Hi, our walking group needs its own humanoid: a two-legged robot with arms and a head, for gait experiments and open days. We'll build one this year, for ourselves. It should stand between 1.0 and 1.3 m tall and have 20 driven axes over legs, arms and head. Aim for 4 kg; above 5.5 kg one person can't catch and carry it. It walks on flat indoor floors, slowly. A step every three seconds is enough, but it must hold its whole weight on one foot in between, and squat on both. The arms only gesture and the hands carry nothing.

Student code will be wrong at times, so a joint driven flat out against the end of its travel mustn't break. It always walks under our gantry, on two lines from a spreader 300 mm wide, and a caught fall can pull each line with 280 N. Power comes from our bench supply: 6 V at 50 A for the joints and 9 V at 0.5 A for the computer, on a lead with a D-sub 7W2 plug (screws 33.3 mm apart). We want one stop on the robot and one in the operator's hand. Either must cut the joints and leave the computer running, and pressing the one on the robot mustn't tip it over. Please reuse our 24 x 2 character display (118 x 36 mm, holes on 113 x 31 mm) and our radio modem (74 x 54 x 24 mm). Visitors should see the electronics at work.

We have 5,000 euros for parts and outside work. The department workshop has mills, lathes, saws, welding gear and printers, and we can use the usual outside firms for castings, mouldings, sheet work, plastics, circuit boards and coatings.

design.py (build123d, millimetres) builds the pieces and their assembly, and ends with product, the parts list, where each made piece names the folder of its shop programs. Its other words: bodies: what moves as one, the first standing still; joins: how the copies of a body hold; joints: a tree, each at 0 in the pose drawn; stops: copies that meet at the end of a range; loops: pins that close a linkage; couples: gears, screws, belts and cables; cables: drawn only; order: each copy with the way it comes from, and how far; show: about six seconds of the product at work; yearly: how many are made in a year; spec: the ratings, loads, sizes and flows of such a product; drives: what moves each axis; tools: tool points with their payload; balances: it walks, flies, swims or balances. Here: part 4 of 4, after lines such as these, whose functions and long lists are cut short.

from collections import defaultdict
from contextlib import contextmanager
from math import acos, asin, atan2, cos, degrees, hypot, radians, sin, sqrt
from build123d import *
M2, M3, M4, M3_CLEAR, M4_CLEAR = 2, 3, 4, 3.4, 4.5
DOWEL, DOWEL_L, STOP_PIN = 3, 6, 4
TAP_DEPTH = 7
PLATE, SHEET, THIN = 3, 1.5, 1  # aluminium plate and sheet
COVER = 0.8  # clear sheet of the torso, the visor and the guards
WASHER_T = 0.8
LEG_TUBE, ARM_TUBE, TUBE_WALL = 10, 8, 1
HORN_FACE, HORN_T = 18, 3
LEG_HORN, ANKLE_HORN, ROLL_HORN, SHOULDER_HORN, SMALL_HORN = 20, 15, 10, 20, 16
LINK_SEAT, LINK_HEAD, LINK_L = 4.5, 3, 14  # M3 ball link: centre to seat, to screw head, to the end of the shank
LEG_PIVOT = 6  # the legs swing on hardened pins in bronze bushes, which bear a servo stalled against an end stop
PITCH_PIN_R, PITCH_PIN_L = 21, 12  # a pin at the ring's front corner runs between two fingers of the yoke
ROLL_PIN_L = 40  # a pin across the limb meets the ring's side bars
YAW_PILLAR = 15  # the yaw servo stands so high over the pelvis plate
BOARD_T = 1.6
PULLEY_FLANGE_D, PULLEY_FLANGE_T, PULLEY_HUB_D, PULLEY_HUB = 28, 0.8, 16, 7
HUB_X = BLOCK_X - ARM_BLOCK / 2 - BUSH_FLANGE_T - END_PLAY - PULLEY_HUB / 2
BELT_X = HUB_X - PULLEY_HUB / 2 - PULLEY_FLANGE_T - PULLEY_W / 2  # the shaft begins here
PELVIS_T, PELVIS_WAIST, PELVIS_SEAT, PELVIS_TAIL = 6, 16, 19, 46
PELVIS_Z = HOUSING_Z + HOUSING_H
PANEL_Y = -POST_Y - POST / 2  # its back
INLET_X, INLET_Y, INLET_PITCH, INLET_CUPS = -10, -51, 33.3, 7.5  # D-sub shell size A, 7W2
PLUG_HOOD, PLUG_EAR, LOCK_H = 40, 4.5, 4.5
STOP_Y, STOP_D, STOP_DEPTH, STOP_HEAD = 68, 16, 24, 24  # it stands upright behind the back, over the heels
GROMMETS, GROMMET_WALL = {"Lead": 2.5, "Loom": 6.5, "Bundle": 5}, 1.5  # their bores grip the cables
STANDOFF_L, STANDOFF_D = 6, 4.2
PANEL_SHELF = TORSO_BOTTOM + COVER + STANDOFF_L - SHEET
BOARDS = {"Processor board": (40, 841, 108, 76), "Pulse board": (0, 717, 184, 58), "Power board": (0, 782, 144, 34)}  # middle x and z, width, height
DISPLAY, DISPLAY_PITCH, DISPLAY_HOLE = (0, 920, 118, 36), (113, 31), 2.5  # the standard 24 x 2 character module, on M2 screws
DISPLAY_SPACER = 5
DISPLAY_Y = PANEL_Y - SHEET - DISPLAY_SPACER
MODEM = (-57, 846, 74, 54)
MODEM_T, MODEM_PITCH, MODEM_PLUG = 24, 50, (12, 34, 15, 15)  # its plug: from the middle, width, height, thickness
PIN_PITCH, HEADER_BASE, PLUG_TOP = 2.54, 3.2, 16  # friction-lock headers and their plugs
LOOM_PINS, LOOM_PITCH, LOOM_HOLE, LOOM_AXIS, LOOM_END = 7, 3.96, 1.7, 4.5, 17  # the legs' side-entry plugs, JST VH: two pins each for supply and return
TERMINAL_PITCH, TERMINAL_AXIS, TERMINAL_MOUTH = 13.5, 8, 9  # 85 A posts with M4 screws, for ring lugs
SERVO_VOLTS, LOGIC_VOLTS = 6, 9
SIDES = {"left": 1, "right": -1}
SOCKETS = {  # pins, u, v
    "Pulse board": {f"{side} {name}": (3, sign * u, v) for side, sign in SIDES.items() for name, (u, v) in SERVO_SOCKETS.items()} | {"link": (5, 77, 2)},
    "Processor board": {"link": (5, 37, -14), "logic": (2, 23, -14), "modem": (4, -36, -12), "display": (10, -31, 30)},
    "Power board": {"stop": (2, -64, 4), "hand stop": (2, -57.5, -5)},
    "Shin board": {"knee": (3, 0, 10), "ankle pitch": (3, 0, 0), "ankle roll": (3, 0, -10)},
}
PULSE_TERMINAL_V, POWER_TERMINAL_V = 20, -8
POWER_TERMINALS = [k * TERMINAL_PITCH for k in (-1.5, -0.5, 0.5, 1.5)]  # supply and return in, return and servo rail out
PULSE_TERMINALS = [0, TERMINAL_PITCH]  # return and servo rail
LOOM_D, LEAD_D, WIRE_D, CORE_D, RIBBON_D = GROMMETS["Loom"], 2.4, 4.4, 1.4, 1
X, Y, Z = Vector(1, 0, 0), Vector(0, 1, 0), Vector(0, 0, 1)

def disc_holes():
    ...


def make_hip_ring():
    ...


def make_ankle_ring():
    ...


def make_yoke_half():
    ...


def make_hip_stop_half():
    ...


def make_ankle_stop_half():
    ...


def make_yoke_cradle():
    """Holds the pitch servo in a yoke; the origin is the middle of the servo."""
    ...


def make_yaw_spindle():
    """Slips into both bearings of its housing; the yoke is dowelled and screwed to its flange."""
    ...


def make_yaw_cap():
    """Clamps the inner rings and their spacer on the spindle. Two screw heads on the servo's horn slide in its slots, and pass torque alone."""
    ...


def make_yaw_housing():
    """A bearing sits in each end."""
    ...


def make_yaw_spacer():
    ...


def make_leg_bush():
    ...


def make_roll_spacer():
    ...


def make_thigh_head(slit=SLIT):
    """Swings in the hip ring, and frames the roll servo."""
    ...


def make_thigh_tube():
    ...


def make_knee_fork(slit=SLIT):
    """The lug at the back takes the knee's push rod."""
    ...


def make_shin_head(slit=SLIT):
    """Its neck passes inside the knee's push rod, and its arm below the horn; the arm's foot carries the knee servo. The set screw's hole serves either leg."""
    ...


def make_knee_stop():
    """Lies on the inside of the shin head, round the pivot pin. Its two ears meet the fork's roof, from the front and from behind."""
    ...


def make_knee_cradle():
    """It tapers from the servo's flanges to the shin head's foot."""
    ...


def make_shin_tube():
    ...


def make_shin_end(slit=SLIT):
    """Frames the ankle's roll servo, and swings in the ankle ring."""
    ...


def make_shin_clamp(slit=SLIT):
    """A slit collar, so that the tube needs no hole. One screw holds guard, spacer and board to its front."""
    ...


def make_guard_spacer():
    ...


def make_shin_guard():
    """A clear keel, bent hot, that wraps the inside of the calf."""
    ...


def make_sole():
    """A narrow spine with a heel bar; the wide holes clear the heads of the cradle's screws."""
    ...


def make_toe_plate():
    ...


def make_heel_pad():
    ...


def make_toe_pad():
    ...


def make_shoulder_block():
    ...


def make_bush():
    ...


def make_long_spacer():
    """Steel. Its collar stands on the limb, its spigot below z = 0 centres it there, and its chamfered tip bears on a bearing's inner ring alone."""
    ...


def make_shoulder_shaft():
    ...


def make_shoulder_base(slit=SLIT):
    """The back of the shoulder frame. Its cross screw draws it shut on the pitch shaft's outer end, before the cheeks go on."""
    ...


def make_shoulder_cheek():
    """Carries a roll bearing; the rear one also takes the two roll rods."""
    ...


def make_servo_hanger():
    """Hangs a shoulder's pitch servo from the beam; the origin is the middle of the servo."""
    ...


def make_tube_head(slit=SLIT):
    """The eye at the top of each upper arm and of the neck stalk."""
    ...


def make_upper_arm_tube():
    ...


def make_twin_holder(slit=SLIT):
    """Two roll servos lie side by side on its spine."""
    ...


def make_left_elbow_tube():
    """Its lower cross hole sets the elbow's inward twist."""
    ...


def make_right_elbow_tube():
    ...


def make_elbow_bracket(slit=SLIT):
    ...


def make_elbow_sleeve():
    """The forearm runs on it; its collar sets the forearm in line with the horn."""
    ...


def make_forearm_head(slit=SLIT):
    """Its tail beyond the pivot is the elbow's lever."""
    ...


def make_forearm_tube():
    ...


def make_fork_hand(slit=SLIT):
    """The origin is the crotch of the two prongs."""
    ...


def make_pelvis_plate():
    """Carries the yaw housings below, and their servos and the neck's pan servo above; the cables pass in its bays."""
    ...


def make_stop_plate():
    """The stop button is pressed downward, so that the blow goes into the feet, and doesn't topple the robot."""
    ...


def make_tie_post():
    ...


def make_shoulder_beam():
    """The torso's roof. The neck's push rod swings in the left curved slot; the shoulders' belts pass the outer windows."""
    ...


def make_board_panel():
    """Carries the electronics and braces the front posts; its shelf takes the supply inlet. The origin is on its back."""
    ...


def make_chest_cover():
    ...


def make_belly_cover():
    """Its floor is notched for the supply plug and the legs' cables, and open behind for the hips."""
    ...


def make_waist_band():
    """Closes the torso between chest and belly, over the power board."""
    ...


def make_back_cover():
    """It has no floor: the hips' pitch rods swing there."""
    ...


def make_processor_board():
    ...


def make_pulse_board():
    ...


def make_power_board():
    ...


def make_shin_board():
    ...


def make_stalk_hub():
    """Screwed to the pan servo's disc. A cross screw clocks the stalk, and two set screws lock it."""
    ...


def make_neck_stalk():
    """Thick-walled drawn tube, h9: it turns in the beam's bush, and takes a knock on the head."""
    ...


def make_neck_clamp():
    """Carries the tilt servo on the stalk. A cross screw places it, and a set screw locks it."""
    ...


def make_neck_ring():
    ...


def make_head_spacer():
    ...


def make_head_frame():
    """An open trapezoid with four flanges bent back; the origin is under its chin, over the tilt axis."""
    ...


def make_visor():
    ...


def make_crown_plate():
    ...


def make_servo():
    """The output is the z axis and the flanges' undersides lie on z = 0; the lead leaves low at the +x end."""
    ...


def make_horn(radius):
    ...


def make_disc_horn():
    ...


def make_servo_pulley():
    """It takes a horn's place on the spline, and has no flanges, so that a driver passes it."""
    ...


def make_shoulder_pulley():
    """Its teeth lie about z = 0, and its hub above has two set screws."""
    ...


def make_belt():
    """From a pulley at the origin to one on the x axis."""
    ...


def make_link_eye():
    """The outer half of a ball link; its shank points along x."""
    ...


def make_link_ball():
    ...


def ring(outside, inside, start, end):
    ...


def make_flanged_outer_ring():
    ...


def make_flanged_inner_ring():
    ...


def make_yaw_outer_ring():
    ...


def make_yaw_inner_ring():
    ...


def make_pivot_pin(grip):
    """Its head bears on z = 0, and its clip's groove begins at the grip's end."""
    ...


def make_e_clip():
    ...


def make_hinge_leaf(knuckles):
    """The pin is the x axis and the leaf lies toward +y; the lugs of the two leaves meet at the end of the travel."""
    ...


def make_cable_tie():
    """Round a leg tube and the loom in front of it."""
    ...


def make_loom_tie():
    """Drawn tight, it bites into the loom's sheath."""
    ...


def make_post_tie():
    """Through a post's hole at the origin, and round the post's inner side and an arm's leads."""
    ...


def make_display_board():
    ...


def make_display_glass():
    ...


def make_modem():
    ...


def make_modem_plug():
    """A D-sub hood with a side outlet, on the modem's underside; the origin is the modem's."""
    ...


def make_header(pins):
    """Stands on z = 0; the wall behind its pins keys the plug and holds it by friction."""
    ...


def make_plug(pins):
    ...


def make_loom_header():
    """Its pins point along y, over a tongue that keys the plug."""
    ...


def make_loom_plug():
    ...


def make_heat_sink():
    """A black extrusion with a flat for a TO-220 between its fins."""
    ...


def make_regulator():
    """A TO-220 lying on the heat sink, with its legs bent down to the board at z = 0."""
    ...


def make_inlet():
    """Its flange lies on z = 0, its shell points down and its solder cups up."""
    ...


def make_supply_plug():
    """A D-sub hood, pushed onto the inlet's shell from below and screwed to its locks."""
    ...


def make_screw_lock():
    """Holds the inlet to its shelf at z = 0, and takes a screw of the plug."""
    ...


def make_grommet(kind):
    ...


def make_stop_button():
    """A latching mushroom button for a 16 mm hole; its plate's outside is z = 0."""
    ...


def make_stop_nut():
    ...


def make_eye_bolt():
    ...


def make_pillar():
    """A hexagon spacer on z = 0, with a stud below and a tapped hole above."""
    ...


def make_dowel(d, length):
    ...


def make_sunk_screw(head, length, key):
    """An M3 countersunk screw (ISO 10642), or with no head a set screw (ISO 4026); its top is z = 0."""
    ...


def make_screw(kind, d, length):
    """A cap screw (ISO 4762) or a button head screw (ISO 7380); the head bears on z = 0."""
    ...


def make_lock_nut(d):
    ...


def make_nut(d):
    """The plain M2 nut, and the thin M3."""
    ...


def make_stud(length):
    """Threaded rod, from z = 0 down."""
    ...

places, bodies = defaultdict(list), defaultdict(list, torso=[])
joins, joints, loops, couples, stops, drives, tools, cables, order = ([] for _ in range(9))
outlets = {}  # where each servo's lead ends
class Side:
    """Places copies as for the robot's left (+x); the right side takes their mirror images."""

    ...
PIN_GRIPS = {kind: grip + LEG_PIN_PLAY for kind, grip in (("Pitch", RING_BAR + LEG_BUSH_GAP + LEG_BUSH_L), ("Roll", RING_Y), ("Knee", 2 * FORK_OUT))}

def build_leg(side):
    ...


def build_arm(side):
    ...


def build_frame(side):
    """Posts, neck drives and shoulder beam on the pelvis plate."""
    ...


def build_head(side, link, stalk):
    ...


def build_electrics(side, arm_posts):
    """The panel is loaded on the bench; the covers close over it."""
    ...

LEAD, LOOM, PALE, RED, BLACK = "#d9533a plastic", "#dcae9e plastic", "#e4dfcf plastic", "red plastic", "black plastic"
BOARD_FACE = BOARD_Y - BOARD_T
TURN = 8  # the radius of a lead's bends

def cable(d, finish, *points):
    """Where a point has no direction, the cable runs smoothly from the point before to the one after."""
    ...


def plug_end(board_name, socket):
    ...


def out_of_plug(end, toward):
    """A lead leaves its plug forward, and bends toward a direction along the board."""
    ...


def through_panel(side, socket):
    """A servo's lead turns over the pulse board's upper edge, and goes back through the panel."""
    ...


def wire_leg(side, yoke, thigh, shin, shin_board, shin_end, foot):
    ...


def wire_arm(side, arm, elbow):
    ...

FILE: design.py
def wire_torso(left, right):
    def on(*points, body="torso"):
        return [[body, Vector(at), None] for at in points]

    def terminal(board_name, x, v):
        return Vector(x, BOARD_FACE - TERMINAL_AXIS, BOARDS[board_name][1] + v)

    def into_plug(end, from_way):
        return [[body, at, -way] for body, at, way in reversed(out_of_plug(end, from_way))]

    def cup(x, y=0):
        return ["torso", Vector(INLET_X + x, INLET_Y + y, PANEL_SHELF + SHEET + 6), Z]

    cable(LEAD_D, LEAD, *through_panel(left, "neck"), *on((20, -25, 751), (9, -26, 738), (2, -21, 730)), outlets["neck"])
    cable(LEAD_D, LEAD, *through_panel(right, "neck"), *on((-25, -20, 768), (-27, 12, 788), (-34, 28, 840)),
          *on((-17, 36, 895), (-17, 38, 948), (-17, 29, 958), body="neck"), outlets["neck tilt"])
    for k, x, finish in zip((-1, 1), POWER_TERMINALS, (RED, BLACK)):
        lug = terminal("Power board", x, POWER_TERMINAL_V) - Z * TERMINAL_MOUTH
        cable(WIRE_D, finish, cup(k * INLET_CUPS), *(["torso", Vector(INLET_X + k * 6, -59, z), Z] for z in (712, 735)), ["torso", lug, Z])
    for x, to, finish in zip(POWER_TERMINALS[2:], PULSE_TERMINALS, (BLACK, RED)):
        start, end = terminal("Power board", x, POWER_TERMINAL_V), terminal("Pulse board", to, PULSE_TERMINAL_V)
        way = (end - start).normalized()
        cable(WIRE_D, finish, ["torso", start + way * TERMINAL_MOUTH, way], ["torso", end - way * TERMINAL_MOUTH, way])
    for k, finish in ((-1, RED), (1, BLACK)):
        apart, pin = Vector(k, 0, -k) * (CORE_D / 2 + 0.2), X * (k * PIN_PITCH / 2)
        way = [apart + at for at in ((-5, -47, 697), (10, -52, 705), (32, -65, 709), (60, -65, 720), (66.5, -64, 745), (65, -55, 778), (63, -56, 799))]
        cable(CORE_D, finish, cup(pin.X, 1.4), *on(*way), *into_plug(plug_end("Processor board", "logic") + pin, -Z))
        way = [pin * 0.7 + at for at in ((-12, -61, 691), (-28, -66, 703), (-39.5, -65, 724), (-39.5, -62, 745), (-39.5, -56, 764), (-41, -60, 774))]
        cable(CORE_D, PALE, cup(pin.X, -1.4), *on(*way), *into_plug(plug_end("Power board", "hand stop") + pin, X))
    link = plug_end("Pulse board", "link")
    cable(LEAD_D, PALE, *out_of_plug(link, Z), *on((link.X, -64, 748), (link.X, -55, 778), (link.X, -56, 799)), *into_plug(plug_end("Processor board", "link"), -Z))
    for k, finish in ((-1, RED), (1, BLACK)):
        pin, apart, tag = plug_end("Power board", "stop") + X * (k * PIN_PITCH / 2), Z * (k * CORE_D), Vector(0, STOP_Y, PELVIS_Z - STOP_DEPTH)
        cable(CORE_D, finish, ["torso", pin, -Y], ["torso", pin - (X + Y) * TURN + apart, -X], ["torso", pin - X * 2 * TURN + apart, Y],
              ["torso", Vector(pin.X - 2 * TURN, PANEL_Y, pin.Z) + apart, Y],
              *on(*(apart + at for at in ((-92, -12, 797), (-88, 14, 795), (-50, 27, 778), (-26, 31, 750), (-17, 39, 720)))),
              ["torso", Vector(-k * 2 * CORE_D, STOP_Y - TURN, tag.Z - TURN), Y], ["torso", tag - X * (k * 2 * CORE_D), Z])
    aside, width, height, _ = MODEM_PLUG
    cable(LEAD_D, PALE, *out_of_plug(plug_end("Processor board", "modem"), -X * 0.6 - Z * 0.8), *on((-12, -56, 813)),
          ["torso", Vector(MODEM[0] + aside + width / 2, PANEL_Y - SHEET - MODEM_T / 2, MODEM[1] - MODEM[3] / 2 - height / 2), -X])
    cable(RIBBON_D, PALE, *out_of_plug(plug_end("Processor board", "display"), Z), *on((2, -57, 897)), ["torso", Vector(0, DISPLAY_Y - BOARD_T, DISPLAY[1] - DISPLAY[3] / 2 + 3), Y])


def build_robot():
    middle, sides = Side(), [Side(name, sign) for name, sign in SIDES.items()]
    middle.fit("Pelvis plate", "torso", Pos(0, 0, PELVIS_Z))
    legs = [build_leg(side) for side in sides]
    tilt, stalk, front_posts = build_frame(middle)
    arms = [build_arm(side) for side in sides]
    build_head(middle, tilt, stalk)
    build_electrics(middle, [(side, front_posts[side.sign]) for side in sides])
    for side, leg, arm in zip(sides, legs, arms):
        wire_leg(side, *leg)
        wire_arm(side, *arm)
    wire_torso(*sides)


def copies(name, shape):
    return [place * shape for place in places[name]]


build_robot()

if __name__ == "__main__":
    assembly = Compound(children=[
        *copies("Pelvis plate", make_pelvis_plate()),  # Pelvis plate
        *copies("Yaw servo", make_servo()),  # Yaw servo
        *copies("Yaw horn", make_disc_horn()),  # Yaw horn
        *copies("Yaw housing", make_yaw_housing()),  # Yaw housing
        *copies("Yaw bearing outer ring", make_yaw_outer_ring()),  # Yaw bearing outer ring
        *copies("Yaw bearing inner ring", make_yaw_inner_ring()),  # Yaw bearing inner ring
        *copies("Yaw spindle", make_yaw_spindle()),  # Yaw spindle
        *copies("Yaw spacer", make_yaw_spacer()),  # Yaw spacer
        *copies("Yaw cap", make_yaw_cap()),  # Yaw cap
        *copies("Pillar", make_pillar()),  # Pillar
        *copies("Yoke half", make_yoke_half()),  # Yoke half
        *copies("Hip stop half", make_hip_stop_half()),  # Hip stop half
        *copies("Ankle stop half", make_ankle_stop_half()),  # Ankle stop half
        *copies("Yoke cradle", make_yoke_cradle()),  # Yoke cradle
        *copies("Leg servo", make_servo()),  # Leg servo
        *copies("Leg horn", make_horn(LEG_HORN)),  # Leg horn
        *copies("Ankle servo", make_servo()),  # Ankle servo
        *copies("Ankle horn", make_horn(ANKLE_HORN)),  # Ankle horn
        *copies("Hip ring", make_hip_ring()),  # Hip ring
        *copies("Ankle ring", make_ankle_ring()),  # Ankle ring
        *copies("Pitch stop pin", make_dowel(STOP_PIN, PITCH_PIN_L)),  # Pitch stop pin
        *copies("Roll stop pin", make_dowel(STOP_PIN, ROLL_PIN_L)),  # Roll stop pin
        *copies("Leg bush", make_leg_bush()),  # Leg bush
        *copies("Pitch pivot pin", make_pivot_pin(PIN_GRIPS["Pitch"])),  # Pitch pivot pin
        *copies("Roll pivot pin", make_pivot_pin(PIN_GRIPS["Roll"])),  # Roll pivot pin
        *copies("Knee pivot pin", make_pivot_pin(PIN_GRIPS["Knee"])),  # Knee pivot pin
        *copies("E-clip 4", make_e_clip()),  # E-clip 4
        *copies("Bearing outer ring", make_flanged_outer_ring()),  # Bearing outer ring
        *copies("Bearing inner ring", make_flanged_inner_ring()),  # Bearing inner ring
        *copies("Roll spacer", make_roll_spacer()),  # Roll spacer
        *copies("Long spacer", make_long_spacer()),  # Long spacer
        *copies("Leg link eye", make_link_eye()),  # Leg link eye
        *copies("Leg link ball", make_link_ball()),  # Leg link ball
        *copies("Link eye", make_link_eye()),  # Link eye
        *copies("Link ball", make_link_ball()),  # Link ball
        *copies("Thigh head", make_thigh_head()),  # Thigh head
        *copies("Roll servo", make_servo()),  # Roll servo
        *copies("Roll horn", make_horn(ROLL_HORN)),  # Roll horn
        *copies("Thigh tube", make_thigh_tube()),  # Thigh tube
        *copies("Knee fork", make_knee_fork()),  # Knee fork
        *copies("Shin head", make_shin_head()),  # Shin head
        *copies("Knee stop", make_knee_stop()),  # Knee stop
        *copies("Knee cradle", make_knee_cradle()),  # Knee cradle
        *copies("Shin tube", make_shin_tube()),  # Shin tube
        *copies("Shin clamp", make_shin_clamp()),  # Shin clamp
        *copies("Shin end", make_shin_end()),  # Shin end
        *copies("Sole", make_sole()),  # Sole
        *copies("Sole leaf", make_hinge_leaf((-2, 0, 2))),  # Sole leaf
        *copies("Toe leaf", make_hinge_leaf((-1, 1))),  # Toe leaf
        *copies("Toe plate", make_toe_plate()),  # Toe plate
        *copies("Heel pad", make_heel_pad()),  # Heel pad
        *copies("Toe pad", make_toe_pad()),  # Toe pad
        *copies("Shin board", make_shin_board()),  # Shin board
        *copies("Header 3", make_header(3)),  # Header 3
        *copies("Loom header", make_loom_header()),  # Loom header
        *copies("Plug 3", make_plug(3)),  # Plug 3
        *copies("Loom plug", make_loom_plug()),  # Loom plug
        *copies("Guard spacer", make_guard_spacer()),  # Guard spacer
        *copies("Shin guard", make_shin_guard()),  # Shin guard
        *copies("Cable tie", make_cable_tie()),  # Cable tie
        *copies("Loom tie", make_loom_tie()),  # Loom tie
        *copies("Post tie", make_post_tie()),  # Post tie
        *copies("Pan servo", make_servo()),  # Pan servo
        *copies("Pan horn", make_disc_horn()),  # Pan horn
        *copies("Stalk hub", make_stalk_hub()),  # Stalk hub
        *copies("Neck stalk", make_neck_stalk()),  # Neck stalk
        *copies("Neck clamp", make_neck_clamp()),  # Neck clamp
        *copies("Small servo", make_servo()),  # Small servo
        *copies("Small horn", make_horn(SMALL_HORN)),  # Small horn
        *copies("Tie post", make_tie_post()),  # Tie post
        *copies("Shoulder beam", make_shoulder_beam()),  # Shoulder beam
        *copies("Bush", make_bush()),  # Bush
        *copies("Tether eye", make_eye_bolt()),  # Tether eye
        *copies("Shoulder block", make_shoulder_block()),  # Shoulder block
        *copies("Shoulder shaft", make_shoulder_shaft()),  # Shoulder shaft
        *copies("Shoulder pulley", make_shoulder_pulley()),  # Shoulder pulley
        *copies("Belt", make_belt()),  # Belt
        *copies("Pitch servo", make_servo()),  # Pitch servo
        *copies("Pitch horn", make_servo_pulley()),  # Pitch horn
        *copies("Shoulder base", make_shoulder_base()),  # Shoulder base
        *copies("Servo hanger", make_servo_hanger()),  # Servo hanger
        *copies("Shoulder servo", make_servo()),  # Shoulder servo
        *copies("Shoulder horn", make_horn(SHOULDER_HORN)),  # Shoulder horn
        *copies("Shoulder cheek", make_shoulder_cheek()),  # Shoulder cheek
        *copies("Tube head", make_tube_head()),  # Tube head
        *copies("Upper arm tube", make_upper_arm_tube()),  # Upper arm tube
        *copies("Twin holder", make_twin_holder()),  # Twin holder
        *copies("Left elbow tube", make_left_elbow_tube()),  # Left elbow tube
        *copies("Elbow bracket", make_elbow_bracket()),  # Elbow bracket
        *copies("Elbow sleeve", make_elbow_sleeve()),  # Elbow sleeve
        *copies("Forearm head", make_forearm_head()),  # Forearm head
        *copies("Forearm tube", make_forearm_tube()),  # Forearm tube
        *copies("Fork hand", make_fork_hand()),  # Fork hand
        *copies("Right elbow tube", make_right_elbow_tube()),  # Right elbow tube
        *copies("Neck ring", make_neck_ring()),  # Neck ring
        *copies("Head spacer", make_head_spacer()),  # Head spacer
        *copies("Head frame", make_head_frame()),  # Head frame
        *copies("Visor", make_visor()),  # Visor
        *copies("Crown plate", make_crown_plate()),  # Crown plate
        *copies("Board panel", make_board_panel()),  # Board panel
        *copies("Supply inlet", make_inlet()),  # Supply inlet
        *copies("Screw lock", make_screw_lock()),  # Screw lock
        *copies("Processor board", make_processor_board()),  # Processor board
        *copies("Header 4", make_header(4)),  # Header 4
        *copies("Header 5", make_header(5)),  # Header 5
        *copies("Header 2", make_header(2)),  # Header 2
        *copies("Header 10", make_header(10)),  # Header 10
        *copies("Heat sink", make_heat_sink()),  # Heat sink
        *copies("Regulator", make_regulator()),  # Regulator
        *copies("Pulse board", make_pulse_board()),  # Pulse board
        *copies("Power board", make_power_board()),  # Power board
        *copies("Display board", make_display_board()),  # Display board
        *copies("Display glass", make_display_glass()),  # Display glass
        *copies("Radio modem", make_modem()),  # Radio modem
        *copies("Modem plug", make_modem_plug()),  # Modem plug
        *copies("Plug 4", make_plug(4)),  # Plug 4
        *copies("Plug 5", make_plug(5)),  # Plug 5
        *copies("Plug 2", make_plug(2)),  # Plug 2
        *copies("Plug 10", make_plug(10)),  # Plug 10
        *copies("Chest cover", make_chest_cover()),  # Chest cover
        *copies("Waist band", make_waist_band()),  # Waist band
        *copies("Belly cover", make_belly_cover()),  # Belly cover
        *copies("Bundle grommet", make_grommet("Bundle")),  # Bundle grommet
        *copies("Lead grommet", make_grommet("Lead")),  # Lead grommet
        *copies("Loom grommet", make_grommet("Loom")),  # Loom grommet
        *copies("Stop plate", make_stop_plate()),  # Stop plate
        *copies("Stop button", make_stop_button()),  # Stop button
        *copies("Stop button nut", make_stop_nut()),  # Stop button nut
        *copies("Back cover", make_back_cover()),  # Back cover
        *copies("Supply plug", make_supply_plug()),  # Supply plug
        *copies("Button screw M3x4", make_screw("button", 3, 4)),  # Button screw M3x4
        *copies("Button screw M3x6", make_screw("button", 3, 6)),  # Button screw M3x6
        *copies("Button screw M3x8", make_screw("button", 3, 8)),  # Button screw M3x8
        *copies("Button screw M3x10", make_screw("button", 3, 10)),  # Button screw M3x10
        *copies("Button screw M3x12", make_screw("button", 3, 12)),  # Button screw M3x12
        *copies("Button screw M3x16", make_screw("button", 3, 16)),  # Button screw M3x16
        *copies("Button screw M3x20", make_screw("button", 3, 20)),  # Button screw M3x20
        *copies("Button screw M3x22", make_screw("button", 3, 22)),  # Button screw M3x22
        *copies("Button screw M4x12", make_screw("button", 4, 12)),  # Button screw M4x12
        *copies("Button screw M4x30", make_screw("button", 4, 30)),  # Button screw M4x30
        *copies("Cap screw M2x10", make_screw("cap", 2, 10)),  # Cap screw M2x10
        *copies("Cap screw M3x5", make_screw("cap", 3, 5)),  # Cap screw M3x5
        *copies("Cap screw M3x35", make_screw("cap", 3, 35)),  # Cap screw M3x35
        *copies("Cap screw M4x55", make_screw("cap", 4, 55)),  # Cap screw M4x55
        *copies("Countersunk screw M3x10", make_sunk_screw(6.72, 10, 2)),  # Countersunk screw M3x10
        *copies("Set screw M3x4", make_sunk_screw(0, 4, 1.5)),  # Set screw M3x4
        *copies("Set screw M3x8", make_sunk_screw(0, 8, 1.5)),  # Set screw M3x8
        *copies("Dowel 3x6", make_dowel(DOWEL, DOWEL_L)),  # Dowel 3x6
        *copies("Lock nut M3", make_lock_nut(3)),  # Lock nut M3
        *copies("Lock nut M4", make_lock_nut(4)),  # Lock nut M4
        *copies("Push rod 25", make_stud(25)),  # Push rod 25
        *copies("Push rod 35", make_stud(35)),  # Push rod 35
        *copies("Push rod 40", make_stud(40)),  # Push rod 40
        *copies("Push rod 45", make_stud(45)),  # Push rod 45
        *copies("Push rod 55", make_stud(55)),  # Push rod 55
        *copies("Push rod 70", make_stud(70)),  # Push rod 70
        *copies("Push rod 90", make_stud(90)),  # Push rod 90
        *copies("Push rod 95", make_stud(95)),  # Push rod 95
        *copies("Standoff", ring(STANDOFF_D, M3, 0, STANDOFF_L)),  # Standoff
        *copies("Display spacer", ring(4, 2.2, 0, DISPLAY_SPACER)),  # Display spacer
        *copies("Nut M2", make_nut(M2)),  # Nut M2
        *copies("Thin nut M3", make_nut(M3)),  # Thin nut M3
        *copies("Washer M4", ring(9, 4.3, 0, WASHER_T)),  # Washer M4
    ])


def made(material, finish, *names):
    return {name: {"folder": name.lower().replace(" ", "_"), "material": material, "finish": finish} for name in names}


def thread(start, end, d=M3, male=False, pitch=0.5):
    return {"male": male, "d": d, "pitch": pitch, "from": start, "to": end}


def servo_unit(kind, name, grams, holes, horn_grams=4):
    threads = [thread((x, y, HORN_FACE), (x, y, HORN_FACE - HORN_T)) for x, y in holes]
    return {f"{kind} servo": {"bought": name, "finish": "black plastic", "grams": grams},
            f"{kind} horn": {"bought": name, "finish": "aluminium", "grams": horn_grams, "threads": threads}}


def ball_link(kind, name, finish, material, grams):
    return {f"{kind} eye": {"bought": name, "finish": finish, "material": material, "grams": grams, "threads": [thread((LINK_L, 0, 0), (LINK_L - 9, 0, 0))]},
            f"{kind} ball": {"bought": name, "finish": "steel", "grams": 0.8}}


def standard_parts():
    norms = {"Cap screw": "ISO4762", "Button screw": "ISO7380", "Lock nut": "ISO10511", "Thin nut": "ISO4035", "Washer": "ISO7089",
             "Nut": "ISO4032", "Countersunk screw": "ISO10642", "Set screw": "ISO4026", "Dowel": "ISO2338", "E-clip": "DIN6799"}
    parts = {name: {"bought": f"{norms[kind]} {size}", "finish": "zinc steel"} for name in places for kind, _, size in [name.rpartition(" ")] if kind in norms}
    return parts | {name: {"bought": f"ROD M3x{name.split()[-1]}", "finish": "zinc steel"} for name in places if name.startswith("Push rod")}


def stride(swing, stand, lean, hip, knee, trail, arms):
    """A pose of the gait with both soles level: the body leans over the standing foot, and the arms swing against the legs."""
    move = {f"{swing} hip pitch": hip, f"{swing} knee": knee, f"{swing} ankle pitch": knee - hip, f"{swing} hip yaw": -hip / 5,
            f"{stand} hip pitch": -trail, f"{stand} knee": 0, f"{stand} ankle pitch": trail, f"{stand} hip yaw": 0,
            f"{stand} shoulder pitch": arms, f"{swing} shoulder pitch": -arms / 2, f"{stand} elbow": arms / 2, f"{swing} elbow": -arms / 2,
            "neck pan": SIDES[stand] * arms / 3}
    return move | {f"{side} {joint} roll": k * lean for side, k in ((stand, -1), (swing, 1)) for joint in ("hip", "ankle")}


def greeting(lift, elbow, nod):
    return {"left shoulder roll": lift, "right shoulder roll": lift, "left elbow": elbow, "right elbow": elbow / 2, "neck tilt": nod}


TOE_HINGE_UNIT, DISPLAY_UNIT = "brass spring hinge 55 x 30 with stop", "LCD module 24 x 2, 5 V, blue"
MODEM_UNIT = "serial radio modem 5 V 0.3 W with its plug"
PLUG_SIZES = sorted({pins for sockets in SOCKETS.values() for pins, _, _ in sockets.values()})

product = {
    "name": "Hobby humanoid robot",
    "yearly": 1,
    "pieces": {
        **made("aluminium 6061-T6", "aluminium", "Pelvis plate", "Tie post", "Shoulder beam", "Yaw housing", "Yaw spindle", "Yoke cradle", "Hip ring", "Ankle ring", "Thigh head", "Thigh tube",
               "Knee fork", "Shin head", "Knee cradle", "Shin tube", "Shin clamp", "Shin end", "Guard spacer", "Sole", "Toe plate", "Shoulder block", "Shoulder base",
               "Shoulder cheek", "Servo hanger", "Tube head", "Upper arm tube", "Twin holder", "Left elbow tube", "Right elbow tube", "Elbow bracket", "Forearm head", "Forearm tube",
               "Fork hand", "Stalk hub", "Neck stalk", "Neck clamp", "Neck ring", "Head spacer", "Roll spacer", "Yaw spacer", "Stop plate", "Yaw cap", "Knee stop"),
        **made("aluminium 5052-H32", "aluminium", "Yoke half", "Hip stop half", "Ankle stop half", "Board panel", "Head frame"),
        **made("stainless steel 303", "stainless steel", "Shoulder shaft"),
        **made("steel C45", "blackened steel", "Long spacer"),
        **made("phosphor bronze", "bronze", "Bush", "Leg bush", "Elbow sleeve"),
        **made("PC", "clear", "Chest cover", "Waist band", "Belly cover", "Back cover", "Shin guard", "Visor"),
        **made("acrylic", "white plastic", "Crown plate"),
        **made("rubber", "black rubber", "Heel pad", "Toe pad"),
        **made("FR4", "#5f7355 plastic", "Processor board", "Pulse board", "Power board", "Shin board"),
        **servo_unit("Leg", "standard-size digital servo 6 V 3.2 N m, 180 degrees, 20 mm horn", 58, [(LEG_HORN, 0)]),
        **servo_unit("Ankle", "standard-size digital servo 6 V 3.2 N m, 180 degrees, 15 mm horn", 58, [(ANKLE_HORN, 0)]),
        **servo_unit("Roll", "standard-size digital servo 6 V 3.2 N m, 180 degrees, 10 mm horn", 58, [(ROLL_HORN, 0)]),
        **servo_unit("Yaw", "standard servo 6 V 1.28 N m, 180 degrees, disc horn", 52, disc_holes()),
        **servo_unit("Shoulder", "standard servo 6 V 1.28 N m, 180 degrees, 20 mm horn", 52, [(SHOULDER_HORN, 0)]),
        **servo_unit("Pitch", "standard servo 6 V 1.28 N m, 180 degrees, T5 pulley of 15 teeth", 52, [], 10),
        **servo_unit("Small", "standard servo 6 V 0.54 N m, 180 degrees, 16 mm horn", 39, [(SMALL_HORN, 0)]),
        **servo_unit("Pan", "standard servo 6 V 0.54 N m, 180 degrees, disc horn", 39, disc_holes()),
        **standard_parts(),
        "Standoff": {"bought": f"STANDOFF M3x{STANDOFF_L}"},
        "Display spacer": {"bought": f"nylon spacer 4 x 2.2 x {DISPLAY_SPACER}", "finish": "white plastic", "material": "PA6", "grams": 0.05},
        "Pillar": {"bought": f"aluminium hexagon spacer M3 x {YAW_PILLAR}, male and female", "finish": "aluminium", "grams": 0.9,
                   "threads": [thread((0, 0, 0), (0, 0, 0.5 - PELVIS_T), male=True), thread((0, 0, YAW_PILLAR), (0, 0, YAW_PILLAR - TAP_DEPTH))]},
        **{f"{axis} stop pin": {"bought": f"hardened dowel pin {STOP_PIN} x {length}, m6", "finish": "steel", "material": "bearing steel 100Cr6", "grams": length / 10}
           for axis, length in (("Pitch", PITCH_PIN_L), ("Roll", ROLL_PIN_L))},
        **ball_link("Leg link", "M3 ball link with aluminium eye", "aluminium", "aluminium 7075-T6", 0.9),
        **ball_link("Link", "M3 ball link", "white plastic", "PA6", 0.4),
        **{f"{kind} pivot pin": {"bought": f"hardened and ground hinge pin {LEG_PIVOT} g6 with head and clip groove, grip {grip:g}", "finish": "steel",
                                 "material": "bearing steel 100Cr6", "grams": round(0.22 * grip + 1.1, 1)} for kind, grip in PIN_GRIPS.items()},
        **{f"Bearing {part} ring": {"bought": "flanged ball bearing F684ZZ 4 x 9 x 4 with extended inner ring", "finish": "steel", "grams": grams}
           for part, grams in (("outer", 0.75), ("inner", 0.35))},
        "Yaw bearing outer ring": {"bought": "BEARING 6802"},
        "Yaw bearing inner ring": {"bought": "BEARING 6802"},
        "Shoulder pulley": {"bought": "T5 pulley, 15 teeth, bore 8, with flanges and hub", "finish": "aluminium", "grams": 12,
                            "threads": [thread(way * (PULLEY_HUB_D / 2) + Z * (HUB_X - BELT_X), way * (ARM_TUBE / 2) + Z * (HUB_X - BELT_X)) for way in (X, Y)]},
        "Belt": {"bought": "toothed belt T5 x 245, 8 wide, polyurethane with steel cords", "finish": "white plastic", "material": "TPU", "grams": 4},
        "Sole leaf": {"bought": TOE_HINGE_UNIT, "finish": "brass", "grams": 9},
        "Toe leaf": {"bought": TOE_HINGE_UNIT, "finish": "brass", "grams": 8},
        **dict.fromkeys(["Cable tie", "Loom tie", "Post tie"], {"bought": "nylon cable tie 2.5 x 100", "finish": "white plastic", "material": "PA6", "grams": 0.2}),
        "Tether eye": {"bought": "eye bolt M3 x 10", "finish": "steel", "grams": 3, "threads": [thread((0, 0, 0), (0, 0, -10), male=True)]},
        "Display board": {"bought": DISPLAY_UNIT, "finish": "#6b7363 plastic", "grams": 16},
        "Display glass": {"bought": DISPLAY_UNIT, "finish": "#4a7fc0 plastic", "grams": 24},
        "Radio modem": {"bought": MODEM_UNIT, "finish": "#d8d2bd plastic", "grams": 45,
                        "threads": [thread((k * MODEM_PITCH / 2, 0, 0), (k * MODEM_PITCH / 2, 0, TAP_DEPTH)) for k in (-1, 1)]},
        "Modem plug": {"bought": MODEM_UNIT, "finish": "dark grey plastic", "grams": 8},
        "Heat sink": {"bought": "black heat sink 60 x 32 x 15, 9 K/W", "finish": "black plastic", "material": "aluminium 6063-T6", "grams": 19},
        "Regulator": {"bought": "L7805 regulator 5 V 1.5 A, TO-220", "finish": "black plastic", "grams": 2},
        **{f"Header {pins}": {"bought": f"friction-lock header 2.54 mm, {pins} pins, 4 A", "finish": "white plastic", "grams": 0.15 * pins} for pins in PLUG_SIZES},
        **{f"Plug {pins}": {"bought": f"keyed crimp plug 2.54 mm, {pins} ways, 4 A", "finish": "black plastic", "grams": 0.15 * pins} for pins in PLUG_SIZES},
        "Loom header": {"bought": f"side-entry header 3.96 mm, {LOOM_PINS} pins, 10 A", "finish": "white plastic", "grams": 2.2},
        "Loom plug": {"bought": f"keyed crimp plug 3.96 mm, {LOOM_PINS} ways, 10 A", "finish": "white plastic", "grams": 2.8},
        "Supply inlet": {"bought": "D-sub 7W2 panel inlet, 2 x 70 A and 5 x 5 A", "finish": "steel", "grams": 10,
                         "threads": [thread((k * INLET_PITCH / 2, 0, 0), (k * INLET_PITCH / 2, 0, 5)) for k in (-1, 1)]},
        "Screw lock": {"bought": "D-sub screw lock M3", "finish": "steel", "grams": 0.8,
                       "threads": [thread((0, 0, 0), (0, 0, -6), male=True), thread((0, 0, LOCK_H), (0, 0, 0.4))]},
        **{f"{kind} grommet": {"bought": f"grommet, bore {d}, for {COVER} mm sheet", "finish": "light grey plastic", "material": "rubber", "grams": 0.3} for kind, d in GROMMETS.items()},
        "Supply plug": {"bought": "D-sub 7W2 plug with hood, 2 x 70 A and 5 x 5 A", "finish": "#d8d2bd plastic", "grams": 20},
        "Stop button": {"bought": "latching stop button 16 mm, normally closed, 3 A", "finish": "red plastic", "grams": 12,
                        "threads": [thread((0, 0, 0), (0, 0, -10), STOP_D, male=True, pitch=1)]},
        "Stop button nut": {"bought": "panel nut M16 x 1", "finish": "black plastic", "grams": 1, "threads": [thread((0, 0, 0), (0, 0, 3), STOP_D, pitch=1)]},
    },
    "bodies": bodies,
    "joins": joins,
    "joints": joints,
    "loops": loops,
    "couples": couples,
    "stops": stops,
    "drives": drives,
    "tools": tools,
    # Rails, from an outside supply through the 7W2 inlet:
    #   6 V 50 A for the servos, which take 49 A if all stall at once: inlet, 6 mm2 wires, main fuses (2 x 25 A) and 50 A relay on the power board, pulse board.
    #     There each side has three fuses: arm with a neck servo 7.5 A (5.6 A at stall), hip 10 A (8.4 A), leg's loom 15 A (10.5 A).
    #   9 V 0.5 A for the logic: inlet, two cores, processor board with its 5 V regulator, link cable, pulse controllers. It stays on when the robot is stopped.
    # Every servo holds its own bridge driver and potentiometer, and takes one channel of the pulse board by a twisted three-core lead:
    #   neck pan and tilt, shoulder pitch, two shoulder roll, elbow, hip yaw, hip pitch and hip roll directly;
    #   knee, ankle roll and ankle pitch through the leg's loom (2 x 0.75 mm2 each way, and three pulse cores) and its shin board. There are no brakes and no fans.
    # The stop button lies in the relay's coil circuit, by two cores to the power board; in series with it, through the inlet, is a hand-held stop on the supply lead.
    #   The pulse controllers sense the servo rail: after a stop they send no pulse, and the servos stay limp, until they are told to start.
    # Gyro and accelerometer are on the processor board; display, radio modem and pulse board have a cable each to it.
    #   The display's ten cores go to its pins 1 to 4, 6 and 11 to 15; on the module, wire links join R/W (5) and the backlight's cathode (16) to ground (1).
    "cables": cables,
    "order": order,
    "balances": True,  # the controller keeps the legs apart: rolled inward alone, one meets the other
    "show": [{"move": stride("right", "left", 7, 0, 0, 0, 0), "seconds": 0.5},
             {"move": stride("right", "left", 7, 42, 62, 0, 44), "seconds": 0.9},
             {"move": stride("right", "left", 0, 14, 12, 8, 20), "seconds": 0.7},
             {"move": stride("left", "right", 12, 0, 10, 0, 0), "seconds": 0.6},
             {"move": stride("left", "right", 12, 38, 56, 0, 44), "seconds": 0.9},
             {"move": stride("left", "right", 0, 0, 0, 0, 0), "seconds": 0.8},
             {"move": greeting(60, 60, 20), "seconds": 0.9},
             {"move": greeting(0, 0, 0), "seconds": 0.9}],
    "spec": {"grams": 4000, "volts": SERVO_VOLTS,
             "loads": [{"on": f"Tether eye-{k}", "newtons": 280, "way": [0, 0, 1]} for k in (1, 2)]},  # a fall of 50 mm, caught on a stiff line
}
